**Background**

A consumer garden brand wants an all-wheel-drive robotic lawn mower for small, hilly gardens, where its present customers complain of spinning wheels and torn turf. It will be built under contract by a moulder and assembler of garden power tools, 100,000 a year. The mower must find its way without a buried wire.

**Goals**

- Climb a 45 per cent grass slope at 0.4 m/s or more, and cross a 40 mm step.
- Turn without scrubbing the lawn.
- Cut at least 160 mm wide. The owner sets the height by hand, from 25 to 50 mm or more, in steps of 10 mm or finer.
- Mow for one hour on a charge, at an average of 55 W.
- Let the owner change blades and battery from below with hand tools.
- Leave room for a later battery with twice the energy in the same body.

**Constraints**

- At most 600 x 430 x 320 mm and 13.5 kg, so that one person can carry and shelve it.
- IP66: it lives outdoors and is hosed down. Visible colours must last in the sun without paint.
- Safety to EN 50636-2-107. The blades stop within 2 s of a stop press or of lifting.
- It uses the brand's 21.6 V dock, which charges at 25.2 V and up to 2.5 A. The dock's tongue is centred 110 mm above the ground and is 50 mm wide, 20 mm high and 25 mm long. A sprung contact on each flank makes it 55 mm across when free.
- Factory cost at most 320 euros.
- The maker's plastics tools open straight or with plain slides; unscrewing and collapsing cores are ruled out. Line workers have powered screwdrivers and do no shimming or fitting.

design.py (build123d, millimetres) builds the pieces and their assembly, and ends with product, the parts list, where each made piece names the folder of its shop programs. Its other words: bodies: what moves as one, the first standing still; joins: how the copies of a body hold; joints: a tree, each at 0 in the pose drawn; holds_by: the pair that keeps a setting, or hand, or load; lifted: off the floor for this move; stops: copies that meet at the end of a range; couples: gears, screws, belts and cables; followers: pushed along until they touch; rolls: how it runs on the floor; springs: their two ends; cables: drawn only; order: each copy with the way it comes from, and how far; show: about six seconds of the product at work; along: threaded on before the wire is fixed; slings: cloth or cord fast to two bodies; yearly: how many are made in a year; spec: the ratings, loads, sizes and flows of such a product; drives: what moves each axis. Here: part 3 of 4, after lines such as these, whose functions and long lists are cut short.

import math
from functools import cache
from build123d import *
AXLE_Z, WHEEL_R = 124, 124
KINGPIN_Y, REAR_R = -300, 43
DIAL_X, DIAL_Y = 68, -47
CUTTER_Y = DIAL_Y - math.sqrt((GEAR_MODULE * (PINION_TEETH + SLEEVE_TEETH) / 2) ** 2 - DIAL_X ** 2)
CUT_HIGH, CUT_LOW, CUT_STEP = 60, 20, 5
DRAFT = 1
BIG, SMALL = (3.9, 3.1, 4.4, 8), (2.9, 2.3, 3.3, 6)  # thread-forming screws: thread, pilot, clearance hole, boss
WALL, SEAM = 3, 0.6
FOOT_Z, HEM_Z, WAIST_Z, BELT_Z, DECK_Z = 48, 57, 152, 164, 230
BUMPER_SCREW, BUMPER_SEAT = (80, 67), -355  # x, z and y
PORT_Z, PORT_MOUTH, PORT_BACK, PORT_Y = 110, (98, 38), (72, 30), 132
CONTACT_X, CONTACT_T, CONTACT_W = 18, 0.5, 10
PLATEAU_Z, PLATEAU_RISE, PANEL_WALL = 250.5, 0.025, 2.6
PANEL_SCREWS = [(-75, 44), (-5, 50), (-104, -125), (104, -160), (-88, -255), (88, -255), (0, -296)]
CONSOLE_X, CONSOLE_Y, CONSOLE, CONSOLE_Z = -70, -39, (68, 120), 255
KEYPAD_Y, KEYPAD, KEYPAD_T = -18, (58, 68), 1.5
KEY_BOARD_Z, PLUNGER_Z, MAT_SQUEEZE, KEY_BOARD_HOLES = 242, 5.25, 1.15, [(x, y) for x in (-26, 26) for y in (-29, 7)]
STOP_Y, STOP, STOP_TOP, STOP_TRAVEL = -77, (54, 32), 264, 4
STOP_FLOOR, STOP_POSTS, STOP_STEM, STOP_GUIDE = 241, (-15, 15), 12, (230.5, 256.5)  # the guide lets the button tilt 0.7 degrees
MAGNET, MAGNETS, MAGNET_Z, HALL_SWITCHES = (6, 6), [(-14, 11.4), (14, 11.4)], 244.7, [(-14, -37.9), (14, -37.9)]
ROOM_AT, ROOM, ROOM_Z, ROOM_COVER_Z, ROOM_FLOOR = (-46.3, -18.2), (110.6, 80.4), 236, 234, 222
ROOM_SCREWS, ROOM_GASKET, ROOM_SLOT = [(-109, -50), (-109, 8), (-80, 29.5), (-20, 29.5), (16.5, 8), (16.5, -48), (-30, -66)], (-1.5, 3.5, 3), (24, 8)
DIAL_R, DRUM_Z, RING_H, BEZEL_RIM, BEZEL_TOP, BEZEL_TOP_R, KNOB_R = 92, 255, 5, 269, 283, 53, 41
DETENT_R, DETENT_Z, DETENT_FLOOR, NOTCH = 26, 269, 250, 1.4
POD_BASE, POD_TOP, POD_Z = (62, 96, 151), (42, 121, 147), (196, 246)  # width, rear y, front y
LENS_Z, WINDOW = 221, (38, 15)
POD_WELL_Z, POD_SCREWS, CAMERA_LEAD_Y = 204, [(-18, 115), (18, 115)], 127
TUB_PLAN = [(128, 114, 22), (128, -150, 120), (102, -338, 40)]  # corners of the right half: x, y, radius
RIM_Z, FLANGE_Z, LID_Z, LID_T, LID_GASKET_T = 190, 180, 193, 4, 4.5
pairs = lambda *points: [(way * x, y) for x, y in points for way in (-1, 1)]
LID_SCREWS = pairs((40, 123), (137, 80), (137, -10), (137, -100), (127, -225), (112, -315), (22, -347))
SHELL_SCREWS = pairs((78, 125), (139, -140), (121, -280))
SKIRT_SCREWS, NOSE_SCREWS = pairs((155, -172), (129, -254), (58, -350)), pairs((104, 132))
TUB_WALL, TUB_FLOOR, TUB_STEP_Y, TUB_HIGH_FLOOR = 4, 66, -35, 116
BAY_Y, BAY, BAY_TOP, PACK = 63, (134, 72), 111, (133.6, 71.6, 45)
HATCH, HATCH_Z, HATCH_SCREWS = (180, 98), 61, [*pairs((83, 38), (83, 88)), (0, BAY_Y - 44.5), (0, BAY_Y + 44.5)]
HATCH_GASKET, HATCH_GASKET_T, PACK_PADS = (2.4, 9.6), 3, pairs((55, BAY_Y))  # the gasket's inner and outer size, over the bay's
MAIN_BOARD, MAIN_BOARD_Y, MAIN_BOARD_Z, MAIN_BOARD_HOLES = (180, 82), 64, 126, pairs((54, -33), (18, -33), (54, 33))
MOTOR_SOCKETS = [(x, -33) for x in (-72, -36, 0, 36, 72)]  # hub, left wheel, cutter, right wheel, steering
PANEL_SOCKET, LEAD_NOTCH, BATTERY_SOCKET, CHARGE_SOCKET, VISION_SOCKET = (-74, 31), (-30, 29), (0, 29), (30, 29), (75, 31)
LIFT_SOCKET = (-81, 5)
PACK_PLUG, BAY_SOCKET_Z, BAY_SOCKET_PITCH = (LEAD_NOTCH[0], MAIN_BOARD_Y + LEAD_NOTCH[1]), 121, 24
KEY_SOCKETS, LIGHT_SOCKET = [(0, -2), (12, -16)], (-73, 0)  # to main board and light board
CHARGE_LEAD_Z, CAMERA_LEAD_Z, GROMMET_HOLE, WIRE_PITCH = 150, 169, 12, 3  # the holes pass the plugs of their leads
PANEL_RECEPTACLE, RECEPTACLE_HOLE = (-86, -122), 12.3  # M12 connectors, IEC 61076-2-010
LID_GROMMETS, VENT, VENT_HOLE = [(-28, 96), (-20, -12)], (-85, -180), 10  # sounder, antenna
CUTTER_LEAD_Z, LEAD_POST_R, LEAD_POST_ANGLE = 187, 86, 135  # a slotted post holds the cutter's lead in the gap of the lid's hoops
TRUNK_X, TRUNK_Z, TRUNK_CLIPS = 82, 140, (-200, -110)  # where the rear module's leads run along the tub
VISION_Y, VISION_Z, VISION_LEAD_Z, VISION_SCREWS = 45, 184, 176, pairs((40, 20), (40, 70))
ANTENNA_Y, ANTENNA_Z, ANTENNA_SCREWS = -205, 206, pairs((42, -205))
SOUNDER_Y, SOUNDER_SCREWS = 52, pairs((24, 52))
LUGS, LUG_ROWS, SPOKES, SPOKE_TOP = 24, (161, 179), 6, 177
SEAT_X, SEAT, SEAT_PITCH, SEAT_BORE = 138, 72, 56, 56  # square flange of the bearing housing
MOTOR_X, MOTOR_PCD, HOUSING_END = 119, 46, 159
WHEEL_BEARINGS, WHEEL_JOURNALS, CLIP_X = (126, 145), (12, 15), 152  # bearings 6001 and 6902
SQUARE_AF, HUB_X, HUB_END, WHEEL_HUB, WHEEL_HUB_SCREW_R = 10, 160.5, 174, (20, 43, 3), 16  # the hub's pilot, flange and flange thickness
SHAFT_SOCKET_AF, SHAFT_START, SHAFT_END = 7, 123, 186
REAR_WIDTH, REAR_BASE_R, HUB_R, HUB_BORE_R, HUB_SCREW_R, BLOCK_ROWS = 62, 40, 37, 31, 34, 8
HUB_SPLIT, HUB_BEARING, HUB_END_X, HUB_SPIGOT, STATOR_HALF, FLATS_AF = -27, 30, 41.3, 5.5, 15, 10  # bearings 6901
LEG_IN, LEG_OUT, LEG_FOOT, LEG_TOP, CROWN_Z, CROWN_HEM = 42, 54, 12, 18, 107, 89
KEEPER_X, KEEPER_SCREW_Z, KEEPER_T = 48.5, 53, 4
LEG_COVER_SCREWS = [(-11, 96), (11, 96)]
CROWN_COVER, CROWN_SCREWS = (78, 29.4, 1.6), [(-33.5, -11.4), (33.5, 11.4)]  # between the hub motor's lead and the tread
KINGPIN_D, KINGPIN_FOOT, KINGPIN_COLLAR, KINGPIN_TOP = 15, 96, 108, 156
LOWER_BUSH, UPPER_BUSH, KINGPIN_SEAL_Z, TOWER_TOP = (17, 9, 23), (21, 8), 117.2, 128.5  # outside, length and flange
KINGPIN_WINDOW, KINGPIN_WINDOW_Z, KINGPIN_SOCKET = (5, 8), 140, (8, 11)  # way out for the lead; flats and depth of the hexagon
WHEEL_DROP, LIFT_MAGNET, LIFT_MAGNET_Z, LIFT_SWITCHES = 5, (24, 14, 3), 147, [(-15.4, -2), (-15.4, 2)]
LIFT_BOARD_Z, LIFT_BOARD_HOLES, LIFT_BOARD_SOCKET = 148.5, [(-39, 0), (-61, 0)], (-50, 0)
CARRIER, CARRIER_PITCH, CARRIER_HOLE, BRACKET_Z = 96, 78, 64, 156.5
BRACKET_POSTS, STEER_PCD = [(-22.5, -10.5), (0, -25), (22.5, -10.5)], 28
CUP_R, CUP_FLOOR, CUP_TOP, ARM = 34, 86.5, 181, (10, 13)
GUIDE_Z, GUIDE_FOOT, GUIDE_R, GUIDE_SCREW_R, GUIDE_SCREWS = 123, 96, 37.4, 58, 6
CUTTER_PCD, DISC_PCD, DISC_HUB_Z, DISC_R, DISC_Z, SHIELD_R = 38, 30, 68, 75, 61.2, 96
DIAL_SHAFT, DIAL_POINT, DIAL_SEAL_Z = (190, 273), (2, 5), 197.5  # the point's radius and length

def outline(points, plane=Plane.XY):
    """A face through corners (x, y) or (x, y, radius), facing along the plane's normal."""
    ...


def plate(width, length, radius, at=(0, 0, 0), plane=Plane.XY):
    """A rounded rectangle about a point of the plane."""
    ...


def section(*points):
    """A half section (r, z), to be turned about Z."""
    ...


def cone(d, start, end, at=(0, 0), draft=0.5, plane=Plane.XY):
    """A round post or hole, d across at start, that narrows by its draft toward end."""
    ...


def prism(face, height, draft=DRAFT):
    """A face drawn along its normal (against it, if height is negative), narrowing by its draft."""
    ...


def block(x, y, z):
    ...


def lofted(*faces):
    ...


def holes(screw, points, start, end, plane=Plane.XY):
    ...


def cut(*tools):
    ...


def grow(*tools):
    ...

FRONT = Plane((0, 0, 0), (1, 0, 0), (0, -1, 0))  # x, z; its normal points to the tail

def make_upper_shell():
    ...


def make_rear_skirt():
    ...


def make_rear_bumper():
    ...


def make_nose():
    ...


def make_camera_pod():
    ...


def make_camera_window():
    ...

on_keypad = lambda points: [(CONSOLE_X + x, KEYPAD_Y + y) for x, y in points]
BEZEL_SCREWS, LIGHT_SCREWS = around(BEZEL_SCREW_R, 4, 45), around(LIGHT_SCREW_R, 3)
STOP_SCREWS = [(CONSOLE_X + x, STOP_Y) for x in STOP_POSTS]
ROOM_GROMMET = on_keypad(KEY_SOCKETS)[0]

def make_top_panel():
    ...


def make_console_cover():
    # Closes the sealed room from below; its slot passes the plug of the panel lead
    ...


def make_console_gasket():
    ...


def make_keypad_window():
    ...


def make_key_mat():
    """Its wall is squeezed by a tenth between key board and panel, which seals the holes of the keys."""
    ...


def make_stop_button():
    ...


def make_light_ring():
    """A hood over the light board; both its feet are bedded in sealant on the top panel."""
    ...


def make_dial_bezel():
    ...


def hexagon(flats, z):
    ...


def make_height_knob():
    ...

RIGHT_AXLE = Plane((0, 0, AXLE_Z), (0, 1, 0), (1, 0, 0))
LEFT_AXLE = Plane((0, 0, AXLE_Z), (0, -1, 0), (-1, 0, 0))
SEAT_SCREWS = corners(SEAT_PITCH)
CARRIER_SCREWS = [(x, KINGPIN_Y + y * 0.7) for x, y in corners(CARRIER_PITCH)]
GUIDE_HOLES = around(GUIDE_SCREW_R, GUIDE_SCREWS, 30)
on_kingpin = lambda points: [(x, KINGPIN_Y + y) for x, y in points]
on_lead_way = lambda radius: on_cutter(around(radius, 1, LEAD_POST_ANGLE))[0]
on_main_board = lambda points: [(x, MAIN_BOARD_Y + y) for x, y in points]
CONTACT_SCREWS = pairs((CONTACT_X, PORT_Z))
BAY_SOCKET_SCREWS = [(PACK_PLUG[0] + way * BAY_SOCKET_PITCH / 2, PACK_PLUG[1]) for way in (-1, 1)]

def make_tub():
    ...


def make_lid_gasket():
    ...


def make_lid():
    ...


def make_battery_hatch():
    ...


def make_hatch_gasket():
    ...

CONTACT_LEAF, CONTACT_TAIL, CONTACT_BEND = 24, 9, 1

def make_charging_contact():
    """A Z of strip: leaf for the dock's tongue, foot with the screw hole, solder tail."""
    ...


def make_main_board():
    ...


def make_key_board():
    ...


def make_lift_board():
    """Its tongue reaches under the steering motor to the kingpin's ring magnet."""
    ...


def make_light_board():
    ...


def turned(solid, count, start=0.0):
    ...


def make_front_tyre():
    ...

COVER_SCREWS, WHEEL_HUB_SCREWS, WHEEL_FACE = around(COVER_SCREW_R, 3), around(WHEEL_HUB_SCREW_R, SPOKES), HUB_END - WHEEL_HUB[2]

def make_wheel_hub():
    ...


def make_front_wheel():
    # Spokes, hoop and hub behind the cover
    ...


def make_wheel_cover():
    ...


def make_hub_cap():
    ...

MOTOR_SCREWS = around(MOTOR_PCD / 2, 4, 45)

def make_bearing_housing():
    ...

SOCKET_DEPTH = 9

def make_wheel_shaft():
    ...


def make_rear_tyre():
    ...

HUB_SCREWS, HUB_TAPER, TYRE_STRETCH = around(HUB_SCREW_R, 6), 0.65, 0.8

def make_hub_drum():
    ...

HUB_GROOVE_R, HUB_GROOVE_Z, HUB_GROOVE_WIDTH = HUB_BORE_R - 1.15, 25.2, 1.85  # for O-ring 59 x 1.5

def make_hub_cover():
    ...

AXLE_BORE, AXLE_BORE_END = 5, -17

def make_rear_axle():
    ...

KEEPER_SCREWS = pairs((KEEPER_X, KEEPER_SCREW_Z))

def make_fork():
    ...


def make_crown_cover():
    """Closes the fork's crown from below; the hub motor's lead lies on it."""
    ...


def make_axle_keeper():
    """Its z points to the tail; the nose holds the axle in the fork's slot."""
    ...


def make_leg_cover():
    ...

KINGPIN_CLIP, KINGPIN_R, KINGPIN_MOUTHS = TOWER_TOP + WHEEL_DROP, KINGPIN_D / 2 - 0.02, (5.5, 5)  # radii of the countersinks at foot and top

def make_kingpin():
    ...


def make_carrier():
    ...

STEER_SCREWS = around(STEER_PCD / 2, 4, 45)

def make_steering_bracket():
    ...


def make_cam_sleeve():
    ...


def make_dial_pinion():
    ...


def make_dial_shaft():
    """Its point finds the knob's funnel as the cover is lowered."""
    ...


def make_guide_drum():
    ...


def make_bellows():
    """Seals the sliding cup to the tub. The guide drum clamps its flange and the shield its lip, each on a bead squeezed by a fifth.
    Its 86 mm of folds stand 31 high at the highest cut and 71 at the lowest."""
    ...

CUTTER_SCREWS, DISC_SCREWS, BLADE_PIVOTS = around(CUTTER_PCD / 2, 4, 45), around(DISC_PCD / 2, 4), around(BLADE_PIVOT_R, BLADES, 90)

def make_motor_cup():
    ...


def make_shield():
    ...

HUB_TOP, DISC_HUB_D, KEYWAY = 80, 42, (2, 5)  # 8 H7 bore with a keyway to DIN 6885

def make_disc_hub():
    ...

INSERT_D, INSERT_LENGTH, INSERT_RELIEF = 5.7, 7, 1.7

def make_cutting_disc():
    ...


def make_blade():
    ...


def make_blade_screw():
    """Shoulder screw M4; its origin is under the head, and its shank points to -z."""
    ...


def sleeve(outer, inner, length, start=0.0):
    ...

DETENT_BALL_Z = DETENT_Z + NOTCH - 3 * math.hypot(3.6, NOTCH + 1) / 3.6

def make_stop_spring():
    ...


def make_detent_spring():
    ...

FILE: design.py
# ================================================================ bought parts
# Seals and gaskets stand in their free shape, reaching into what squeezes them
def make_screw(d, length, head_d, head_h, drive, point):
    """A screw with its origin under the head; drive is "cross", "socket" or "button"."""
    r = d / 2
    rim = head_h * {"cross": 0.55, "socket": 0.9, "button": 0.2}[drive]
    crown = head_d * {"cross": 0.33, "socket": 0.45, "button": 0.25}[drive]
    with BuildPart() as screw:
        revolve(section((0, head_h), (crown, head_h), (head_d / 2, rim), (head_d / 2, 0), (r, 0), (r, point - length), (r * (0.2 if point > 1 else 0.77), -length), (0, -length)), Axis.Z)
        if drive == "cross":
            cut(turned(block((-d * 0.5, d * 0.5), (-d * 0.11, d * 0.11), (head_h * 0.45, head_h)), 4)[:2])
        else:
            cut(prism(hexagon(d * (0.8 if drive == "socket" else 0.6), head_h), -head_h * 0.55, 0))
    return screw.part


def make_tapping_screw(d, length):
    return make_screw(d, length, 1.9 * d, 0.83 * d, "cross", 0.8 * d)


def make_lock_nut():
    with BuildPart() as nut:
        extrude(hexagon(13, 0), 6.8, (0, 0, 1))
        grow(cone(12.2, 6.8, 9.2, draft=20))
        cut(cone(8, -1, 10, draft=0))
    return nut.part


def make_o_ring(bore, cord):
    with BuildPart() as o_ring:
        Torus((bore + cord) / 2, cord / 2)
    return o_ring.part


def make_ball(d):
    with BuildPart() as ball:
        Sphere(d / 2)
    return ball.part


def make_magnet():
    with BuildPart() as magnet:
        grow(cone(MAGNET[0], 0, MAGNET[1], draft=0))
    return magnet.part


def make_circlip(outer, inner, thickness):
    with BuildPart() as clip:
        add(sleeve(outer, inner, thickness))
        cut(block((0, outer), (-2, 2), (-1, 3)))
    return clip.part


def make_lip_seal(bore, outside, width):
    r, big, t = bore / 2, outside / 2, min((outside - bore) / 6, 1.2)
    with BuildPart() as seal:
        revolve(section((r, 0.5), (r + t, 0), (r + t + 0.3, width - t), (big - t, width - t), (big - t, 0), (big, 0), (big, width), (r + 0.5, width), (r, width - 0.5)), Axis.Z)
    return seal.part


def make_grommet(bore, *places):
    """For a 4 mm wall; it is a tenth larger than its hole, which closes it on the leads. It is slit to go round a finished lead"""
    r = GROMMET_HOLE / 2
    with BuildPart() as grommet:
        revolve(section((0, -1.5), (r + 2, -1.5), (r + 2, 0), (r + 0.5, 0), (r + 0.5, 4), (r + 1.4, 4), (r - 0.2, 6.5), (0, 6.5)), Axis.Z)
        cut([cone(bore, -2, 7, p, 0) for p in places])
    return grommet.part


def make_console_grommet():
    """Slit like the round ones, and pushed in once the cover is shut; its origin is on the cover's underside."""
    oval = lambda more, z: plate(ROOM_SLOT[0] + more, ROOM_SLOT[1] + more, 2 + more / 2, (0, 0, z))
    with BuildPart() as grommet:
        grow(prism(oval(4, -1.5), 1.5, 0), prism(oval(0.8, 0), 2.4, 0), prism(oval(2.2, 2.4), 2, 25))
        cut(cone(3.4, -2, 5, draft=0))
    return grommet.part


def make_receptacle():
    """Goes into a 4 mm wall from inside, with its leads and their plug; its origin is on the wall's outer face."""
    with BuildPart() as receptacle:
        revolve(section((0, -13), (5.5, -13), (5.5, -7), (8, -7), (8, -4), (6, -4), (6, 3.5), (5.4, 3.5), (5.4, 10), (4.1, 10), (4.1, 2), (0, 2)), Axis.Z)
    return receptacle.part


def make_receptacle_nut():
    with BuildPart() as nut:
        extrude(hexagon(16, 0), 3, (0, 0, 1))
        cut(cone(12, -1, 4, draft=0))
    return nut.part


ELBOW = (22, 30)  # height of the angled plug's lead over the wall, and length of its tail


def make_angled_plug():
    with BuildPart() as plug:
        revolve(section((0, 3), (4.12, 3), (4.12, 10), (5.5, 10), (5.5, 4), (7.5, 4), (7.5, 15), (6.5, 16), (6.5, 27), (5, 29), (0, 29)), Axis.Z)
        grow(cone(11, 0, ELBOW[1], (0, ELBOW[0]), 4, Plane.YZ))
    return plug.part


def make_flanged_bush():
    outside, length, flange = LOWER_BUSH
    with BuildPart() as bush:
        revolve(section((KINGPIN_D / 2 + 0.02, 0), (flange / 2, 0), (flange / 2, 1), (outside / 2, 1), (outside / 2, length), (KINGPIN_D / 2 + 0.02, length)), Axis.Z)
    return bush.part


def make_vent():
    with BuildPart() as vent:
        revolve(section((4, -7), (4.6, -7), (5.4, -LID_T - 0.6), (5.4, -LID_T - 0.05), (4.95, -LID_T - 0.05), (4.95, 0), (8, 0), (8, 4), (7, 5), (0, 5), (0, 3), (4, 3)), Axis.Z)
        cut(turned(block((3, 6), (-1.2, 1.2), (-8, -0.5)), 4))
    return vent.part


def make_oval_grommet():
    """Lines the window in the fork's leg; its origin is on the outer face of the leg's inner wall."""
    with BuildPart() as grommet:
        grow(prism(plate(10.4, 16.4, 3.7), -6, 3), prism(plate(12, 18, 4.5), 1.2, 0))
        cut(prism(plate(4.6, 10.6, 2.2, (0, 0, -7)), 9, 0))
    return grommet.part


def make_kingpin_grommet():
    """Lines the window where the lead leaves the kingpin and flexes."""
    oval = lambda more, y: plate(KINGPIN_WINDOW[0] + more, KINGPIN_WINDOW[1] + more, (KINGPIN_WINDOW[0] + more) / 2 - 0.01, (0, KINGPIN_WINDOW_Z, -y), FRONT)
    with BuildPart() as grommet:
        grow(prism(oval(0.3, 4), -3.6, 0), prism(oval(1.2, 7.6), -0.8, 0))
        cut(prism(oval(-1.2, 3), -6, 0))
    return grommet.part


def make_insert():
    """Its mouth is counterbored, so that the blade screw's shoulder seats before its thread runs out."""
    with BuildPart() as insert:
        revolve(section((2.1, 0), (INSERT_D / 2, 0), (INSERT_D / 2, -INSERT_LENGTH), (2, -INSERT_LENGTH), (2, -INSERT_RELIEF), (2.1, -INSERT_RELIEF)), Axis.Z)
    return insert.part


MOTOR_TAIL = 20


def make_wheel_gearmotor():
    with BuildPart() as case:
        revolve(section((0, MOTOR_TAIL), (16, MOTOR_TAIL), (18, MOTOR_TAIL + 2), (18, 72), (19, 72), (19, MOTOR_X - 3), (27, MOTOR_X - 3), (27, MOTOR_X), (10.8, MOTOR_X), (10.8, MOTOR_X + 2.5),
                        (4.05, MOTOR_X + 2.5), (4.05, 100), (0, 100)), Axis.Z)
        cut([cone(3.4, MOTOR_X - 4, MOTOR_X + 1, p, 0) for p in MOTOR_SCREWS])
    return case.part


def pointed_hexagon(flats, start, length):
    """A gear motor's shaft end, with its lead-in."""
    return prism(hexagon(flats, start), length, 0) & cone(flats - 1, start + length, start, draft=-40)


def make_wheel_gearmotor_output():
    with BuildPart() as output:
        grow(cone(8, 100.05, SHAFT_START - 0.5, draft=0), pointed_hexagon(SHAFT_SOCKET_AF, SHAFT_START - 0.5, SOCKET_DEPTH))
    return output.part


def make_steering_gearmotor():
    face = BRACKET_Z + 2
    with BuildPart() as case:
        revolve(section((0, face + 60), (6, face + 60), (6, face + 58), (17, face + 58), (17, face + 33), (18, face + 33), (18, face), (8, face), (8, face - 2), (5.05, face - 2),
                        (5.05, face + 15), (0, face + 15)), Axis.Z)
        cut([cone(3, face, face + 6, p, 0) for p in STEER_SCREWS])
    return case.part


def make_steering_gearmotor_output():
    with BuildPart() as output:
        grow(cone(10, BRACKET_Z, BRACKET_Z + 16.95, draft=0), pointed_hexagon(KINGPIN_SOCKET[0], BRACKET_Z, -KINGPIN_SOCKET[1]))
    return output.part


CUTTER_MOTOR_TOP = 148


def make_cutter_motor():
    face = CUP_FLOOR + 3
    with BuildPart() as case:
        revolve(section((0, CUTTER_MOTOR_TOP), (24, CUTTER_MOTOR_TOP), (26, CUTTER_MOTOR_TOP - 2), (26, face), (11, face), (11, face - 5.5), (4.05, face - 5.5), (4.05, 110), (0, 110)), Axis.Z)
        cut([cone(4, face, face + 9, p, 0) for p in CUTTER_SCREWS])
    return case.part


def make_cutter_motor_shaft():
    end = DISC_HUB_Z - 1.7
    with BuildPart() as shaft:
        grow(cone(7.97, end, HUB_TOP, draft=0), cone(11, HUB_TOP, HUB_TOP + 2, draft=0), cone(8, HUB_TOP + 2, 109.95, draft=0))  # seat of the hub, collar, journal
        grow(block((3, KEYWAY[1] - 0.2), (0.02 - KEYWAY[0] / 2, KEYWAY[0] / 2 - 0.02), (end + 2, HUB_TOP - 1)))  # key
        cut(cone(4, end, end + 11, draft=0))
    return shaft.part


def make_hub_stator():
    """18 wound teeth."""
    with BuildPart() as stator:
        revolve(section((7.5, -15), (12, -15), (12, -18), (24, -18), (24, -15), (26.5, -15), (26.5, 15), (24, 15), (24, 18), (12, 18), (12, 15), (7.5, 15)), Axis.Z)
        cut(turned(block((24.5, 28), (-1, 1), (-16, 16)), 18))
    return stator.part


def make_battery():
    """Six cells in the case that also takes twelve. Its plug mates as it is pushed into the bay."""
    with BuildPart() as pack:
        extrude(plate(PACK[0], PACK[1], 4, (0, BAY_Y, BAY_TOP - PACK[2])), PACK[2])
        grow(prism(plate(9.4, 6.4, 0.5, (*PACK_PLUG, BAY_TOP)), 6.6, 0))
    return pack.part


def make_bay_socket():
    mouth = BAY_TOP + 0.2
    with BuildPart() as socket:
        grow(prism(plate(13.2, 11.2, 3, (*PACK_PLUG, mouth)), BAY_SOCKET_Z - mouth, 0), prism(plate(BAY_SOCKET_PITCH + 8, 11.2, 3, (*PACK_PLUG, BAY_SOCKET_Z)), 1.5, 0))
        cut(prism(plate(9.5, 6.5, 0.5, (*PACK_PLUG, mouth)), 7, 0), lofted(plate(12, 9.5, 2, (*PACK_PLUG, mouth)), plate(9.5, 6.5, 0.5, (*PACK_PLUG, mouth + 2))),
            holes(SMALL, BAY_SOCKET_SCREWS, BAY_SOCKET_Z - 1, BAY_SOCKET_Z + 2))
    return socket.part


def make_pack_pad():
    with BuildPart() as pad:
        extrude(plate(16, 16, 1), HATCH_GASKET_T)
    return pad.part


VISION_SOCKETS = [Location(Plane((34, VISION_Y, VISION_LEAD_Z), (0, 1, 0), (1, 0, 0))), Location(Plane((-34, VISION_Y, VISION_LEAD_Z), (0, -1, 0), (-1, 0, 0))),
                  Location(Plane((0, VISION_Y + 28, VISION_LEAD_Z), (1, 0, 0), (0, 1, 0)))]  # to main board, camera and sounder
ANTENNA_JACK = Location(Plane((LID_GROMMETS[1][0], VISION_Y - 28, VISION_LEAD_Z), (1, 0, 0), (0, -1, 0)))


def make_antenna_plug():
    with BuildPart() as plug:
        grow(cone(3.52, -4, 0, draft=0), cone(6, 0, 10, draft=0))
    return plug.part


def make_camera():
    with BuildPart() as camera:
        extrude(plate(43, 28, 4, (0, 125, POD_WELL_Z)), 2)
        grow(prism(plate(26, 17, 2, (0, 129.5, POD_WELL_Z + 2)), 27, 0), cone(12, -138, -145, (0, LENS_Z), 0, FRONT))
        grow(cone(7, POD_WELL_Z, POD_WELL_Z - 5, (0, CAMERA_LEAD_Y), 10))  # its lead is moulded in
        cut(holes(SMALL, POD_SCREWS, POD_WELL_Z - 1, POD_WELL_Z + 3))
    return camera.part


def make_vision_module():
    with BuildPart() as module:
        extrude(plate(90, 60, 4, (0, VISION_Y, VISION_Z - 2)), 2)
        grow(prism(plate(68, 56, 2, (0, VISION_Y, VISION_Z - 2)), -12, 0), [block((x - 1, x + 1), (VISION_Y - 26, VISION_Y + 26), (VISION_Z - 20, VISION_Z - 14)) for x in range(-30, 31, 6)])
        grow([place * make_socket(JST_PH, 4) for place in VISION_SOCKETS])
        cut(holes(SMALL, VISION_SCREWS, VISION_Z - 3, VISION_Z + 1), ANTENNA_JACK * cone(3.5, -4, 0, draft=0))
    return module.part

def make_antenna():
    with BuildPart() as antenna:
        extrude(plate(94, 72, 8, (0, ANTENNA_Y, ANTENNA_Z)), 1.5)
        grow(cone(66, ANTENNA_Z + 1.5, ANTENNA_Z + 18, (0, ANTENNA_Y), 10))
        cut(holes(SMALL, ANTENNA_SCREWS, ANTENNA_Z - 1, ANTENNA_Z + 2))
    return antenna.part


SOUNDER_Z = LID_Z + LID_T + 9


def make_sounder():
    with BuildPart() as sounder:
        extrude(plate(56, 9, 4, (0, SOUNDER_Y, SOUNDER_Z)), 1.5)
        grow(cone(36, SOUNDER_Z - 6, SOUNDER_Z + 4, (0, SOUNDER_Y), 0))
        cut(holes(SMALL, SOUNDER_SCREWS, SOUNDER_Z - 1, SOUNDER_Z + 2), cone(31, SOUNDER_Z + 4, SOUNDER_Z + 1, (0, SOUNDER_Y), 70))
    return sounder.part


# Connectors: length over the end contacts, width, height of the socket, depth of its cavity, height when mated, pitch, rows.
MICRO_FIT, JST_PH = (6.65, 7.4, 9.9, 6.6, 17.3, 3, 2), (5.95, 5, 6.6, 4.8, 8.6, 2, 1)


def connector_nose(kind, ways, tight=0.0):
    """What the plug puts into the socket; one corner is cut off as a key."""
    ends, width, height, depth, _, pitch, rows = kind
    x, y = (ends + pitch * (ways // rows - 1)) / 2 - 1.7, width / 2 - 0.7 + tight
    return prism(outline([(-x, -y), (x, -y), (x, y - 1), (x - 1, y), (-x, y)], Plane.XY.offset(height - depth)), depth, 0)


def make_socket(kind, ways):
    ends, width, height, _, _, pitch, rows = kind
    with BuildPart() as socket:
        extrude(plate(ends + pitch * (ways // rows - 1), width, 0), height)
        cut(connector_nose(kind, ways))
    return socket.part


def make_plug(kind, ways):
    ends, width, height, _, mated, pitch, rows = kind
    with BuildPart() as plug:
        grow(connector_nose(kind, ways, 0.02), prism(plate(ends + pitch * (ways // rows - 1) - 2, width - 0.5, 0.5, (0, 0, height)), mated - height, 0))
    return plug.part


# ================================================================ assembly
AXLES = [Location(LEFT_AXLE), Location(RIGHT_AXLE)]
REAR_AXLE = Location(Plane((0, KINGPIN_Y, REAR_R), (0, 1, 0), (1, 0, 0)))
KINGPIN, CUTTER, DIAL = Pos(0, KINGPIN_Y, 0), Pos(0, CUTTER_Y, 0), Pos(DIAL_X, DIAL_Y, 0)
HERE, FLIP, ON_FRONT = Pos(0, 0, 0), Rot(180, 0, 0), Location(FRONT)
CONTACTS = [Location(Plane((x, PORT_Y, z), (math.copysign(1, x), 0, 0), (0, 1, 0))) for x, z in CONTACT_SCREWS]
BLADE_PLACES = [CUTTER * Pos(x, y, CUT_HIGH) * Rot(0, 0, math.degrees(math.atan2(y, x))) for x, y in BLADE_PIVOTS]
LID_TOP = LID_Z + LID_T
ON_MAIN, UNDER_KEYS, UNDER_LIGHT = Pos(0, MAIN_BOARD_Y, MAIN_BOARD_Z + 1.6), Pos(CONSOLE_X, KEYPAD_Y, KEY_BOARD_Z - 1.6), DIAL * Pos(0, 0, DRUM_Z)


def spots(points, z, frame=HERE, turn=HERE):
    return [frame * Pos(x, y, z) * turn for x, y in points]


def on_front_wall(z):
    return ON_FRONT * Pos(0, z, (RIM_Z - z) * math.tan(math.radians(DRAFT)) - TUB_PLAN[0][1])


QUARTER, ON_LEFT_LEG = Rot(0, 0, 90), KINGPIN * Rot(0, 0, 180) * Location(Plane.YZ)
PORTS = [Pos(*PANEL_RECEPTACLE, LID_TOP) * Rot(0, 0, -90), on_front_wall(CAMERA_LEAD_Z) * Rot(180 - DRAFT, 0, 0) * Rot(0, 0, 180)]  # panel, camera


if __name__ == "__main__":
    wheel, tyre, wheel_cover, hub_cap = make_front_wheel(), make_front_tyre(), make_wheel_cover(), make_hub_cap()
    housing, wheel_shaft, gearmotor, gearmotor_output = make_bearing_housing(), make_wheel_shaft(), make_wheel_gearmotor(), make_wheel_gearmotor_output()
    inner_6001, outer_6001 = sleeve(17.1, 12, 8), sleeve(28, 17.6, 8)
    inner_6901, outer_6901 = sleeve(15.8, 12, 6), sleeve(24, 16.3, 6)
    inner_6902, outer_6902 = sleeve(19.2, 15, 7), sleeve(28, 19.7, 7)
    wheel_seal, hub_seal, bore_clip, seat_ring = make_lip_seal(15, 28, 5), make_lip_seal(12, 20, 4), make_circlip(29.4, 24.5, 1.2), make_o_ring(56, 2)
    wheel_washer, wheel_nut, stop_washer, insert = sleeve(16, 8.4, 1.6), make_lock_nut(), sleeve(9, 3.2, 0.8), make_insert()
    screw_39x13, screw_39x16, screw_29x95, screw_29x13 = (make_tapping_screw(*size) for size in ((3.9, 13), (3.9, 16), (2.9, 9.5), (2.9, 13)))
    m3x10, m3x6, m25x8 = make_screw(3, 10, 5.5, 3, "socket", 0.36), make_screw(3, 6, 5.5, 3, "socket", 0.36), make_screw(2.5, 8, 4.7, 1.5, "button", 0.3)
    m3x8_button, m4x12, m4x10 = make_screw(3, 8, 5.7, 1.65, "button", 0.36), make_screw(4, 12, 7.6, 2.2, "button", 0.48), make_screw(4, 10, 7.6, 2.2, "button", 0.48)
    blade, blade_screw, keeper, contact, stop_spring, grommet = make_blade(), make_blade_screw(), make_axle_keeper(), make_charging_contact(), make_stop_spring(), make_grommet(3.4, (0, 0))
    pack_pad, wheel_hub, stop_magnet, m3x8 = make_pack_pad(), make_wheel_hub(), make_magnet(), make_screw(3, 8, 5.5, 3, "socket", 0.36)
    receptacle, receptacle_nut, angled_plug = make_receptacle(), make_receptacle_nut(), make_angled_plug()
    hub_ends = [REAR_AXLE * FLIP, REAR_AXLE]
    motor_socket, motor_plug, panel_socket, panel_plug = make_socket(MICRO_FIT, 10), make_plug(MICRO_FIT, 10), make_socket(JST_PH, 10), make_plug(JST_PH, 10)
    signal_socket, signal_plug = make_socket(JST_PH, 4), make_plug(JST_PH, 4)
    panel_places = spots([PANEL_SOCKET], 0, ON_MAIN) + spots(KEY_SOCKETS[:1], 0, UNDER_KEYS, FLIP)
    signal_places = [*spots([VISION_SOCKET], 0, ON_MAIN), *spots([LIFT_SOCKET], 0, ON_MAIN, QUARTER), *spots(KEY_SOCKETS[1:], 0, UNDER_KEYS, FLIP),
                     *spots([LIGHT_SOCKET], 0, UNDER_LIGHT, FLIP * QUARTER), *spots([LIFT_BOARD_SOCKET], LIFT_BOARD_Z + 1.6, KINGPIN, QUARTER)]
    assembly = Compound(children=[
        HERE * make_tub(),  # Tub-1
        HERE * make_lid_gasket(),  # Lid gasket-1
        HERE * make_lid(),  # Lid-1
        HERE * make_upper_shell(),  # Upper shell-1
        HERE * make_top_panel(),  # Top panel-1
        HERE * make_rear_skirt(),  # Rear skirt-1
        HERE * make_rear_bumper(),  # Rear bumper-1
        HERE * make_nose(),  # Nose-1
        *[place * contact for place in CONTACTS],  # Charging contact
        HERE * make_camera_pod(),  # Camera pod-1
        ON_FRONT * Pos(0, LENS_Z, -(POD_BASE[2] + POD_TOP[2]) / 2) * make_camera_window(),  # Camera window-1
        HERE * make_camera(),  # Camera-1
        Pos(CONSOLE_X, KEYPAD_Y, CONSOLE_Z - KEYPAD_T) * make_keypad_window(),  # Keypad window-1
        Pos(CONSOLE_X, KEYPAD_Y, KEY_BOARD_Z) * make_key_mat(),  # Key mat-1
        Pos(CONSOLE_X, KEYPAD_Y, KEY_BOARD_Z - 1.6) * make_key_board(),  # Key board-1
        HERE * make_console_cover(),  # Console cover-1
        Pos(0, 0, ROOM_COVER_Z) * make_console_gasket(),  # Console gasket-1
        Pos(*ROOM_GROMMET, ROOM_FLOOR - 2.4) * make_console_grommet(),  # Console grommet-1
        Pos(CONSOLE_X, STOP_Y, 0) * make_stop_button(),  # Stop button-1
        *[place * Pos(0, 0, -MAGNET[1] / 2) * stop_magnet for place in spots(MAGNETS, MAGNET_Z, Pos(CONSOLE_X, STOP_Y, 0), ON_FRONT)],  # Stop magnet
        *[place * stop_spring for place in spots(STOP_SCREWS, STOP_FLOOR)],  # Stop spring
        *[place * stop_washer for place in spots(STOP_SCREWS, STOP_FLOOR - 3)],  # Stop washer
        DIAL * Pos(0, 0, DRUM_Z) * make_light_board(),  # Light board-1
        DIAL * Pos(0, 0, DRUM_Z) * make_light_ring(),  # Light ring-1
        DIAL * make_dial_bezel(),  # Dial bezel-1
        DIAL * make_height_knob(),  # Height knob-1
        DIAL * Pos(DETENT_R, 0, DETENT_BALL_Z) * make_ball(6),  # Detent ball-1
        DIAL * Pos(DETENT_R, 0, DETENT_FLOOR) * make_detent_spring(),  # Detent spring-1
        DIAL * Pos(0, 0, DIAL_SHAFT[0]) * make_dial_shaft(),  # Dial shaft-1
        DIAL * make_dial_pinion(),  # Dial pinion-1
        DIAL * Pos(0, 0, DIAL_SEAL_Z) * make_lip_seal(15, 24, 5),  # Dial seal-1
        CUTTER * make_cam_sleeve(),  # Cam sleeve-1
        CUTTER * make_guide_drum(),  # Guide drum-1
        CUTTER * make_bellows(),  # Bellows-1
        CUTTER * make_motor_cup(),  # Motor cup-1
        CUTTER * Pos(0, 0, CUP_FLOOR + 2.43) * make_o_ring(46, 1.5),  # Motor O-ring-1
        CUTTER * make_cutter_motor(),  # Cutter motor-1
        CUTTER * make_cutter_motor_shaft(),  # Cutter motor shaft-1
        CUTTER * make_shield(),  # Shield-1
        CUTTER * make_disc_hub(),  # Disc hub-1
        CUTTER * Pos(0, 0, DISC_HUB_Z - 3) * sleeve(12, 4.3, 1),  # Hub washer-1
        CUTTER * make_cutting_disc(),  # Cutting disc-1
        *[place * insert for place in spots(BLADE_PIVOTS, DISC_Z, CUTTER, FLIP)],  # Blade insert
        *[place * blade for place in BLADE_PLACES],  # Blade
        *[place * blade_screw for place in spots(BLADE_PIVOTS, CUT_HIGH - 0.05, CUTTER, FLIP)],  # Blade screw
        *[axle * wheel for axle in AXLES],  # Front wheel
        *[axle * wheel_hub for axle in AXLES],  # Wheel hub
        *[axle * tyre for axle in AXLES],  # Front tyre
        *[axle * wheel_cover for axle in AXLES],  # Wheel cover
        *[axle * hub_cap for axle in AXLES],  # Hub cap
        *[axle * housing for axle in AXLES],  # Bearing housing
        *[axle * wheel_shaft for axle in AXLES],  # Wheel shaft
        *[axle * gearmotor for axle in AXLES],  # Wheel gearmotor
        *[axle * gearmotor_output for axle in AXLES],  # Wheel gearmotor output
        *[axle * Pos(0, 0, WHEEL_BEARINGS[0]) * inner_6001 for axle in AXLES],  # Wheel bearing inner
        *[axle * Pos(0, 0, WHEEL_BEARINGS[0]) * outer_6001 for axle in AXLES],  # Wheel bearing outer
        *[axle * Pos(0, 0, WHEEL_BEARINGS[1]) * inner_6902 for axle in AXLES],  # Outboard bearing inner
        *[axle * Pos(0, 0, WHEEL_BEARINGS[1]) * outer_6902 for axle in AXLES],  # Outboard bearing outer
        *[axle * Pos(0, 0, CLIP_X + 0.05) * bore_clip for axle in AXLES],  # Bore circlip
        *[axle * Pos(0, 0, CLIP_X + 1.5) * wheel_seal for axle in AXLES],  # Wheel seal
        *[axle * Pos(0, 0, SEAT_X - 0.8) * seat_ring for axle in AXLES],  # Seat O-ring
        *[axle * Pos(0, 0, HUB_END) * wheel_washer for axle in AXLES],  # Wheel washer
        *[axle * Pos(0, 0, HUB_END + 1.6) * wheel_nut for axle in AXLES],  # Wheel nut
        KINGPIN * make_carrier(),  # Carrier-1
        KINGPIN * Pos(0, 0, TUB_HIGH_FLOOR - 0.75) * make_o_ring(66, 2),  # Carrier O-ring-1
        KINGPIN * Pos(0, 0, BRACKET_Z) * make_steering_bracket(),  # Steering bracket-1
        KINGPIN * make_steering_gearmotor(),  # Steering gearmotor-1
        KINGPIN * make_steering_gearmotor_output(),  # Steering gearmotor output-1
        KINGPIN * make_kingpin(),  # Kingpin-1
        KINGPIN * Pos(0, 0, KINGPIN_COLLAR) * make_flanged_bush(),  # Lower bush-1
        KINGPIN * sleeve(UPPER_BUSH[0], KINGPIN_D + 0.04, UPPER_BUSH[1], TOWER_TOP - UPPER_BUSH[1]),  # Upper bush-1
        KINGPIN * Pos(0, 0, KINGPIN_SEAL_Z + 3) * FLIP * make_lip_seal(KINGPIN_D - 0.1, UPPER_BUSH[0], 3),  # Kingpin seal-1
        KINGPIN * Pos(0, 0, KINGPIN_CLIP) * make_circlip(18.2, 14.3, 1),  # Kingpin circlip-1
        KINGPIN * sleeve(9, 3.4, 8, KINGPIN_FOOT + 8),  # Kingpin wire seal-1
        KINGPIN * sleeve(*LIFT_MAGNET, LIFT_MAGNET_Z),  # Lift magnet-1
        KINGPIN * Pos(0, 0, LIFT_BOARD_Z) * make_lift_board(),  # Lift board-1
        KINGPIN * make_kingpin_grommet(),  # Kingpin grommet-1
        KINGPIN * make_fork(),  # Fork-1
        KINGPIN * Pos(0, 0, CROWN_HEM) * make_crown_cover(),  # Crown cover-1
        ON_LEFT_LEG * Pos(0, CROWN_HEM + 1, LEG_IN + 3.5) * make_oval_grommet(),  # Fork grommet-1
        KINGPIN * Rot(0, 0, 180) * make_leg_cover(),  # Leg cover-1
        *[KINGPIN * ON_FRONT * Pos(x, 0, LEG_FOOT) * keeper for x, _ in KEEPER_SCREWS],  # Axle keeper
        REAR_AXLE * make_rear_axle(),  # Rear axle-1
        REAR_AXLE * sleeve(AXLE_BORE + 0.4, 3.4, 6, -LEG_IN + 2),  # Axle wire seal-1
        REAR_AXLE * make_hub_stator(),  # Hub stator-1
        REAR_AXLE * sleeve(2 * HUB_BORE_R - 0.05, 54, 32, -16),  # Hub magnet ring-1
        REAR_AXLE * make_hub_drum(),  # Hub drum-1
        REAR_AXLE * FLIP * make_hub_cover(),  # Hub cover-1
        REAR_AXLE * FLIP * Pos(0, 0, HUB_GROOVE_Z - HUB_GROOVE_WIDTH / 2) * make_o_ring(59, 1.5),  # Hub O-ring-1
        REAR_AXLE * make_rear_tyre(),  # Rear tyre-1
        *[end * Pos(0, 0, HUB_BEARING) * inner_6901 for end in hub_ends],  # Hub bearing inner
        *[end * Pos(0, 0, HUB_BEARING) * outer_6901 for end in hub_ends],  # Hub bearing outer
        *[end * Pos(0, 0, HUB_BEARING + 6.2) * hub_seal for end in hub_ends],  # Hub seal
        HERE * make_battery(),  # Battery-1
        HERE * make_bay_socket(),  # Bay socket-1
        *[place * pack_pad for place in spots(PACK_PADS, BAY_TOP - PACK[2], turn=FLIP)],  # Pack pad
        HERE * make_battery_hatch(),  # Battery hatch-1
        Pos(0, BAY_Y, HATCH_Z + 2.5) * make_hatch_gasket(),  # Hatch gasket-1
        Pos(0, MAIN_BOARD_Y, MAIN_BOARD_Z) * make_main_board(),  # Main board-1
        *[place * motor_socket for place in spots(MOTOR_SOCKETS, 0, ON_MAIN)],  # Motor socket
        *[place * motor_plug for place in spots(MOTOR_SOCKETS, 0, ON_MAIN)],  # Motor plug
        ON_MAIN * Pos(*BATTERY_SOCKET) * make_socket(MICRO_FIT, 6),  # Battery socket-1
        ON_MAIN * Pos(*BATTERY_SOCKET) * make_plug(MICRO_FIT, 6),  # Battery plug-1
        ON_MAIN * Pos(*CHARGE_SOCKET) * make_socket(MICRO_FIT, 2),  # Charge socket-1
        ON_MAIN * Pos(*CHARGE_SOCKET) * make_plug(MICRO_FIT, 2),  # Charge plug-1
        *[place * panel_socket for place in panel_places],  # Panel socket
        *[place * panel_plug for place in panel_places],  # Panel plug
        *[place * signal_socket for place in signal_places],  # Signal socket
        *[place * signal_plug for place in (*signal_places, *VISION_SOCKETS)],  # Signal plug
        ANTENNA_JACK * make_antenna_plug(),  # Antenna plug-1
        HERE * make_vision_module(),  # Vision module-1
        HERE * make_antenna(),  # Antenna-1
        HERE * make_sounder(),  # Sounder-1
        Pos(*VENT, LID_TOP) * make_vent(),  # Vent-1
        *[place * receptacle for place in PORTS],  # Receptacle
        *[place * receptacle_nut for place in PORTS],  # Receptacle nut
        *[place * angled_plug for place in PORTS],  # Angled plug
        *[place * grommet for place in spots(LID_GROMMETS, LID_TOP, turn=FLIP)],  # Grommet
        on_front_wall(CHARGE_LEAD_Z) * make_grommet(1.5, *pairs((WIRE_PITCH / 2, 0))),  # Twin grommet-1
        *[place * screw_39x13 for place in spots(LID_SCREWS, LID_TOP)],  # Lid screw
        *[place * screw_39x16 for place in spots(SHELL_SCREWS, LID_Z - 3, turn=FLIP)],  # Shell screw
        *[place * screw_39x16 for place in spots(SKIRT_SCREWS + NOSE_SCREWS, FLANGE_Z + 3)],  # Skirt screw
        *[place * screw_39x13 for place in spots(PANEL_SCREWS, DECK_Z - WALL, turn=FLIP)],  # Panel screw
        *[place * screw_39x13 for place in spots(HATCH_SCREWS, HATCH_Z, turn=FLIP)],  # Hatch screw
        *[place * screw_39x13 for place in spots(CARRIER_SCREWS, TUB_HIGH_FLOOR - 3.5, turn=FLIP)],  # Carrier screw
        *[place * screw_39x13 for place in spots(GUIDE_HOLES, GUIDE_Z + 3, CUTTER)],  # Drum screw
        *[place * screw_39x13 for axle in AXLES for place in spots(SEAT_SCREWS, SEAT_X + 4, axle)],  # Seat screw
        *[place * screw_39x13 for axle in AXLES for place in spots(WHEEL_HUB_SCREWS, HUB_END, axle)],  # Wheel hub screw
        *[place * screw_29x95 for axle in AXLES for place in spots(COVER_SCREWS, SPOKE_TOP - 3, axle, FLIP)],  # Cover screw
        *[place * screw_29x95 for place in spots(on_main_board(MAIN_BOARD_HOLES), MAIN_BOARD_Z + 1.6)],  # Main board screw
        *[place * screw_29x95 for place in spots(BAY_SOCKET_SCREWS, BAY_SOCKET_Z + 1.5)],  # Bay socket screw
        *[place * screw_29x95 for place in spots(on_keypad(KEY_BOARD_HOLES), KEY_BOARD_Z - 1.6, turn=FLIP)],  # Key board screw
        *[place * screw_29x95 for place in spots(LIGHT_SCREWS, DRUM_Z + 1.6, DIAL)],  # Light board screw
        *[place * screw_29x95 for place in spots(LIFT_BOARD_HOLES, LIFT_BOARD_Z + 1.6, KINGPIN)],  # Lift board screw
        *[place * screw_29x95 for place in spots(ROOM_SCREWS, ROOM_COVER_Z - 2.4, turn=FLIP)],  # Console screw
        *[place * screw_29x95 for place in spots(BEZEL_SCREWS, DRUM_Z - PANEL_WALL, DIAL, FLIP)],  # Bezel screw
        *[place * screw_29x95 for place in spots(STOP_SCREWS, STOP_FLOOR - 3, turn=FLIP)],  # Stop screw
        *[place * screw_29x95 for place in spots(VISION_SCREWS, VISION_Z - 2, turn=FLIP)],  # Vision screw
        *[place * screw_29x95 for place in spots(ANTENNA_SCREWS, ANTENNA_Z + 1.5) + spots(SOUNDER_SCREWS, SOUNDER_Z + 1.5)],  # Antenna screw
        *[place * screw_29x95 for place in spots(pairs(BUMPER_SCREW), -BUMPER_SEAT - 2.5, ON_FRONT, FLIP)],  # Bumper screw
        *[place * screw_29x13 for place in spots(POD_SCREWS, POD_WELL_Z - 2.5, turn=FLIP)],  # Pod screw
        *[place * Pos(0, 0, CONTACT_T) * screw_29x13 for place in CONTACTS],  # Contact screw
        *[place * m3x10 for axle in AXLES for place in spots(MOTOR_SCREWS, MOTOR_X - 3, axle, FLIP)],  # Gearmotor screw
        *[place * m3x6 for place in spots(STEER_SCREWS, BRACKET_Z, KINGPIN, FLIP)],  # Steering motor screw
        *[place * m3x8_button for place in spots(KEEPER_SCREWS, LEG_FOOT + KEEPER_T, KINGPIN * ON_FRONT)],  # Keeper screw
        *[place * m3x8 for place in spots(BRACKET_POSTS, BRACKET_Z + 2, KINGPIN)],  # Bracket screw
        *[place * m3x8_button for place in spots(LEG_COVER_SCREWS, LEG_OUT + 2, ON_LEFT_LEG)],  # Leg cover screw
        *[place * m3x8_button for place in spots(CROWN_SCREWS, CROWN_HEM, KINGPIN, FLIP)],  # Crown screw
        *[place * m25x8 for place in spots(HUB_SCREWS, 30, REAR_AXLE * FLIP)],  # Hub cover screw
        *[place * m4x12 for place in spots(CUTTER_SCREWS, CUP_FLOOR - 2.6, CUTTER, FLIP)],  # Cutter motor screw
        *[place * m4x10 for place in spots([*DISC_SCREWS, (0, 0)], DISC_HUB_Z - 3, CUTTER, FLIP)],  # Disc screw
    ])

# ================================================================ product
GREY, DARK, BLACK, ORANGE = "#bcc3d1 plastic", "#3c4043 plastic", "#17191b plastic", "#f0581c rubber"
UP, DOWN, AHEAD, BEHIND, LEFT, RIGHT = [0, 0, 1], [0, 0, -1], [0, 1, 0], [0, -1, 0], [-1, 0, 0], [1, 0, 0]


def made(name, material, finish, **more):
    return {name: {"folder": name.lower().replace(" ", "_"), "material": material, "finish": finish, **more}}


def bought(name, what, **more):
    return {name: {"bought": what, **more}}


def thread(male, d, pitch, start, end):
    return {"male": male, "d": d, "pitch": pitch, "from": list(start), "to": list(end)}


def copies(name, first, last=None):
    return [f"{name}-{k}" for k in (range(first, last + 1) if last else range(1, first + 1))]


def put(names, way=None, travel=40, **more):
    return {"put": [names] if isinstance(names, str) else names, **({"from": way, "travel": travel} if way else {}), **more}


def bearing(name, k):
    return [f"{name} bearing inner-{k}", f"{name} bearing outer-{k}"]


def front_wheel_body(k):
    single = ("Front wheel", "Wheel hub", "Front tyre", "Wheel cover", "Hub cap", "Wheel shaft", "Wheel gearmotor output", "Wheel washer", "Wheel nut", "Wheel bearing inner", "Outboard bearing inner")
    return [*(f"{name}-{k}" for name in single), *copies("Cover screw", 3 * k - 2, 3 * k), *copies("Wheel hub screw", SPOKES * (k - 1) + 1, SPOKES * k)]


def front_drive_steps(k, out, inward):
    return [
        {"group": f"shaft {k}", "steps": [put(f"Wheel shaft-{k}"), put(bearing("Wheel", k), inward, 25), put(bearing("Outboard", k), out, 50)]},
        {"group": f"drive {k}", "steps": [
            put(f"Bearing housing-{k}"), put(f"@shaft {k}", out, 45), put(f"Bore circlip-{k}", out), put(f"Wheel seal-{k}", out),
            put([f"Wheel gearmotor-{k}", f"Wheel gearmotor output-{k}"], inward, 25), put(copies("Gearmotor screw", 4 * k - 3, 4 * k), inward, 110), put(f"Seat O-ring-{k}", inward, 125)]},
        put(f"@drive {k}", out, 150), put(copies("Seat screw", 4 * k - 3, 4 * k), out, 50)]


def front_wheel_steps(k, out, inward):
    return [
        {"group": f"wheel {k}", "steps": [put(f"Front wheel-{k}"), put(f"Front tyre-{k}", out, 45), put(f"Wheel hub-{k}", out), put(copies("Wheel hub screw", SPOKES * (k - 1) + 1, SPOKES * k), out),
                                          put(f"Wheel cover-{k}", out, 20), put(copies("Cover screw", 3 * k - 2, 3 * k), inward)]},
        put(f"@wheel {k}", out, 50), put(f"Wheel washer-{k}", out), put(f"Wheel nut-{k}", out), put(f"Hub cap-{k}", out)]


WHEEL_MOTOR = "brushless planetary gear motor 38 mm, 21.6 V 25 W, 72:1, with Hall sensors"
STEER_MOTOR = "brushless planetary gear motor 36 mm, 21.6 V 8 W, 150:1, with absolute magnetic output encoder"
CUTTER_MOTOR = "brushless motor 52 mm, 21.6 V 45 W 2800 rpm, with Hall sensors, 608 bearings and shaft seal"
HUB_MOTOR = "frameless outer-rotor brushless motor 62 x 36, 21.6 V 15 W, 18 slots, 20 poles, with Hall board"
STAINLESS = dict(finish="stainless steel", material="stainless steel 304")
RUBBER = dict(finish="black rubber", material="rubber NBR")
screws = lambda what, *names: {name: {"bought": what, **STAINLESS} for name in names}
rings = lambda name, size, grams: {f"{name} bearing {part}": {"bought": f"ball bearing {size}-2RS", "finish": "steel", "material": "bearing steel 100Cr6", "grams": grams * share}
                                   for part, share in (("inner", 0.4), ("outer", 0.6))}
connector = lambda name, kind, ways, finish: {f"{name} {part}": {"bought": f"{kind} connector, {what}, {ways} way", "finish": finish, "grams": ways / 5} for part, what in (("socket", "header"), ("plug", "crimp plug"))}
ON_BOARDS = {"Main board-1": [*copies("Motor socket", 5), "Battery socket-1", "Charge socket-1", "Panel socket-1", *copies("Signal socket", 2)],
             "Key board-1": ["Panel socket-2", "Signal socket-3"], "Light board-1": ["Signal socket-4"], "Lift board-1": ["Signal socket-5"]}
plugs = lambda board: [socket.replace("socket", "plug") for socket in ON_BOARDS[board]]
populated = lambda board, way: {"group": board[:-2].lower(), "steps": [put(board), put(ON_BOARDS[board], way, 15)]}


def lead(d, finish, *corners, body="chassis"):
    """A cable along straight runs between corners, bent round each at a little over three diameters."""
    points = [Vector(corner) for corner in corners]
    ways = [(b - a).normalized() for a, b in zip(points, points[1:])]
    marks = [(points[0], ways[0])]
    for corner, before, after in zip(points[1:], ways, ways[1:]):
        back = 3.15 * d * math.tan(math.radians(before.get_angle(after)) / 2)
        marks += [(corner - before * back, before), (corner + after * back, after)]
    marks.append((points[-1], ways[-1]))
    apart = [mark for mark, following in zip(marks, marks[1:]) if (following[0] - mark[0]).length > 1.5] + marks[-1:]
    return {"d": d, "finish": finish, "through": [[body, [round(v, 2) for v in p], [round(v, 3) for v in u]] for p, u in apart]}


def spliced(first, second):
    """One cable from two runs on different bodies; it flexes between them."""
    return {**first, "through": first["through"] + second["through"]}


def from_above(socket, z, kind=MICRO_FIT):
    """The last two corners of a lead that comes down into a plug on the main board."""
    x, y = socket[0], MAIN_BOARD_Y + socket[1]
    return (x, y, z), (x, y, MAIN_BOARD_Z + 1.6 + kind[4])


def from_below(x, y, board_z, z):
    return (x, y, z), (x, y, board_z - JST_PH[4])


def cutter_coil():
    """One open turn above the motor, which stretches as the cup goes down."""
    radius, heading, rise = 14.5, math.radians(135), CUTTER_LEAD_Z - CUTTER_MOTOR_TOP - 2
    centre = Vector(math.sin(heading), -math.cos(heading)) * -(radius - 3) + Vector(0, CUTTER_Y)
    marks = []
    for k in range(8):
        a = heading - math.pi / 2 + k * math.pi / 4
        way = Vector(-math.sin(a), math.cos(a), rise / (2 * math.pi * radius)).normalized()
        point = centre + Vector(radius * math.cos(a), radius * math.sin(a), CUTTER_MOTOR_TOP + rise * k / 8)
        marks.append(["carriage" if k < 2 else "chassis", [round(v, 2) for v in point], [round(v, 3) for v in way]])
    return {"d": MOTOR_LEAD, "finish": SHEATH, "through": marks}


SHEATH, MOTOR_LEAD, HUB_LEAD, SIGNAL_LEAD, THIN_LEAD, LOOM_Z = "black rubber", 4.2, 3.4, 3.3, 2.5, 160
trunk = lambda way, socket: [(way * TRUNK_X, -240, TRUNK_Z), (way * TRUNK_X, -62, TRUNK_Z), (way * TRUNK_X, -28, LOOM_Z), (socket[0], 5, LOOM_Z), *from_above(socket, LOOM_Z)]
to_keys = lambda k, z: from_below(*on_keypad(KEY_SOCKETS)[k], KEY_BOARD_Z - 1.6, z)
at_height = lambda z, *points: [(x, y, z) for x, y in points]
plug_end = lambda socket, length=JST_PH[4], aside=0: tuple((socket * Pos(aside, 0, length)).position)
CROWN_LEAD_Z, PANEL_LEAD_Z, LIFT_PLUG = CROWN_HEM + CROWN_COVER[2] + HUB_LEAD / 2, LID_TOP + ELBOW[0], on_kingpin([LIFT_BOARD_SOCKET])[0]
ROUND_THE_FORK = [(x, KINGPIN_Y + y, z) for x, y, z in ((-18, 0, REAR_R + 8.2), (-26.5, 0, REAR_R), (-52.7, 0, REAR_R), (-52.7, 0, CROWN_LEAD_Z), (0, 0, CROWN_LEAD_Z),
                                                        (0, 0, 114), (0, -1.5, 126), (0, -1.5, KINGPIN_WINDOW_Z), (0, 10, KINGPIN_WINDOW_Z))]

# Rails
#   21.6 V (18 to 25.2), 15 A: the battery, through two contacts and two wires for each pole, fuse F1 and main switch Q1, to the five bridges and the converter.
#     The power key or the dock turns Q1 on, and the controller holds it on. When it lets go off the dock, all behind Q1 is dead, and the pack feeds only leakage.
#   25.2 V, 2.5 A in: the dock, through the two contact wires, fuse F2, charge switch, shunt and blocking diode, to the battery. The controller reads the
#     dock's voltage, the current and, by a fifth wire, the pack's thermistor. It closes the switch between 0 and 45 C only, and opens it on a full pack.
#   5 V, 3 A: TPS5430 on the main board, for Hall sensors, vision module, camera and sounder, and through a resettable fuse for the light ring.
#     It is fed through one diode from Q1 and through another from F2, so the controller also starts on the dock when a flat pack has shut itself off.
#   3.3 V, 0.5 A: AMS1117 on the main board, for controller, inertial sensor, stop latches, key board and lift board.
# Drives: each has an MCT8316Z bridge (8 A peak), which commutates from the Hall sensors and limits its current, and a lead with three phases, 5 V and Hall lines on a 10-way plug.
#   Wheels 1.2 A, limit 2.4; hub 0.7 A, limit 1.4; steering 0.4 A, limit 0.8, with its encoder in the same lead; cutter 2.5 A (1.3 W in its bridge), limit 5. All limits together: 12 A.
#   There are no friction brakes. Shorted windings stop the disc in under a second; on a slope of 45 % they let the mower creep at about 4 cm/s.
# Stop and lift: two channels, each with a Hall switch at the button and one at the kingpin. A switch holds its line low only while its magnet is there, so a press,
#   a dropped wheel (after 0.1 s), a lost magnet or a broken wire clears that channel's latch. Either latch puts all five bridges into braking without the controller.
#   They stay so until the controller gives a new edge, which after STOP takes a key press; they are also braked after power-up. Tilt is read by the inertial sensor, on a bus of its own; when it shows a sudden pitch or a lift at the front, the controller brakes the disc, and after a pitch it also halts the wheels until the disc stands still.
# Keys, digits and light ring hang on the key board; camera, sounder and antenna on the vision module, which talks to the controller by UART.
# The panel lead crosses the lid, and the camera lead the tub's front wall, by sealed connectors. Leads to the lid and to the cover lie in loops, so that each lifts far enough to be unplugged.
# The hub motor's lead is threaded while the rear module is built, with its contacts crimped; its plug's housing is clipped on after that.
CABLES = [
    *(lead(d, finish, (PACK_PLUG[0] - x, PACK_PLUG[1] + y, BAY_SOCKET_Z + 1.5), (PACK_PLUG[0] - x, PACK_PLUG[1] + y, LOOM_Z - 4 + 4 * x / WIRE_PITCH),
           *from_above((BATTERY_SOCKET[0] + x, BATTERY_SOCKET[1] + y), LOOM_Z - 4 + 4 * x / WIRE_PITCH))
      for d, finish, x, y in (*((2, finish, x, y) for x in (-WIRE_PITCH, 0) for finish, y in (("red rubber", 1.5), (SHEATH, -1.5))), (1.2, "yellow rubber", WIRE_PITCH, 1.5))),
    *(lead(1.5, finish, (way * (CONTACT_X - 8), PORT_Y - CONTACT_TAIL + 2, PORT_Z + CONTACT_W / 2), (way * (CONTACT_X - 8), 125, 126), (x, 125, 138), (x, 125, CHARGE_LEAD_Z),
           (x, 100 - x, CHARGE_LEAD_Z), (16, 100 - x, CHARGE_LEAD_Z), *from_above((CHARGE_SOCKET[0], CHARGE_SOCKET[1] - x), CHARGE_LEAD_Z + 1))
      for way, x, finish in ((-1, -WIRE_PITCH / 2, "red rubber"), (1, WIRE_PITCH / 2, SHEATH))),
    *(lead(MOTOR_LEAD, SHEATH, (way * MOTOR_TAIL, 0, AXLE_Z), (way * 6, 0, AXLE_Z), (way * 6, 0, LOOM_Z), *from_above(MOTOR_SOCKETS[2 + way], LOOM_Z)) for way in (-1, 1)),
    spliced(cutter_coil(), lead(MOTOR_LEAD, SHEATH, *at_height(CUTTER_LEAD_Z, on_lead_way(15.2), on_lead_way(LEAD_POST_R + 22)), (-45, -35, 165), (0, -30, LOOM_Z), *from_above(MOTOR_SOCKETS[2], LOOM_Z))),
    lead(MOTOR_LEAD, SHEATH, *at_height(BRACKET_Z + 23, (0, KINGPIN_Y + 18), (0, -262)), (45, -255, 156), *trunk(1, MOTOR_SOCKETS[4])),
    spliced(lead(HUB_LEAD, SHEATH, *ROUND_THE_FORK, body="fork"), lead(HUB_LEAD, SHEATH, *at_height(TRUNK_Z, (26, -262), (26, -240)), *trunk(-1, MOTOR_SOCKETS[0]))),
    lead(THIN_LEAD, SHEATH, (*LIFT_PLUG, LIFT_BOARD_Z + 1.6 + JST_PH[4]), (*LIFT_PLUG, 170), (-64, -280, 170), *at_height(TRUNK_Z - 6, (-TRUNK_X, -256), (-TRUNK_X, -90), (-98, -60)),
         *at_height(LOOM_Z - 4, (-98, -28), (-98, MAIN_BOARD_Y + LIFT_SOCKET[1])), *from_above(LIFT_SOCKET, LOOM_Z - 4, JST_PH)),
    lead(SIGNAL_LEAD, SHEATH, *from_above(PANEL_SOCKET, VISION_LEAD_Z, JST_PH)[::-1], (-106, 95, VISION_LEAD_Z), *at_height(172, (-106, -80), PANEL_RECEPTACLE), plug_end(PORTS[0], -13)),
    lead(SIGNAL_LEAD, SHEATH, plug_end(PORTS[0], *ELBOW), *at_height(PANEL_LEAD_Z, (PANEL_RECEPTACLE[0], -215), (-58, -215)), *at_height(207.5, (-58, -100), (CONSOLE_X, -60)), *to_keys(0, 207.5)),
    lead(SIGNAL_LEAD, SHEATH, *from_above(VISION_SOCKET, VISION_LEAD_Z, JST_PH)[::-1], *at_height(VISION_LEAD_Z, (110, 95), (110, 10), (85, 10), (85, VISION_Y)), plug_end(VISION_SOCKETS[0])),
    lead(SIGNAL_LEAD, SHEATH, (0, CAMERA_LEAD_Y, POD_WELL_Z - 5), *at_height(186, (0, CAMERA_LEAD_Y), (-25, 148), (-85, 146)), (-85, 135.6, 163), plug_end(PORTS[1], ELBOW[0], ELBOW[1] + 20), plug_end(PORTS[1], *ELBOW)),
    lead(SIGNAL_LEAD, SHEATH, plug_end(PORTS[1], -13), plug_end(PORTS[1], -28), (-85, 86, CAMERA_LEAD_Z), (-85, VISION_Y, VISION_LEAD_Z), plug_end(VISION_SOCKETS[1])),
    lead(SIGNAL_LEAD, SHEATH, *at_height(212, (0, ANTENNA_Y + 32), (0, -120), (LID_GROMMETS[1][0], -70), LID_GROMMETS[1]), (*LID_GROMMETS[1], VISION_LEAD_Z), plug_end(ANTENNA_JACK, 10)),
    lead(THIN_LEAD, SHEATH, *from_below(DIAL_X + LIGHT_SOCKET[0], DIAL_Y, DRUM_Z, ROOM_FLOOR + 1.7)[::-1], *to_keys(1, ROOM_FLOOR + 1.7)),
    lead(SIGNAL_LEAD, SHEATH, *at_height(SOUNDER_Z + 3, (0, SOUNDER_Y + 18), (0, 82), LID_GROMMETS[0]), *at_height(VISION_LEAD_Z, LID_GROMMETS[0], (0, LID_GROMMETS[0][1])), plug_end(VISION_SOCKETS[2])),
]

product = {
    "name": "All-wheel-drive robotic lawn mower",
    "yearly": 100000,
    "pieces": {
        **made("Upper shell", "ASA", GREY), **made("Camera pod", "ASA", GREY), **made("Top panel", "ASA", BLACK), **made("Rear skirt", "ASA", DARK),
        **made("Rear bumper", "ASA", DARK), **made("Nose", "ASA", DARK), **made("Dial bezel", "ASA", "#c3c7cc plastic"), **made("Height knob", "ASA", BLACK),
        **made("Light ring", "PC", "#7f9cf5 plastic"), **made("Stop button", "ASA", "#e5352b plastic"), **made("Keypad window", "PC", "#2a2e33 plastic"),
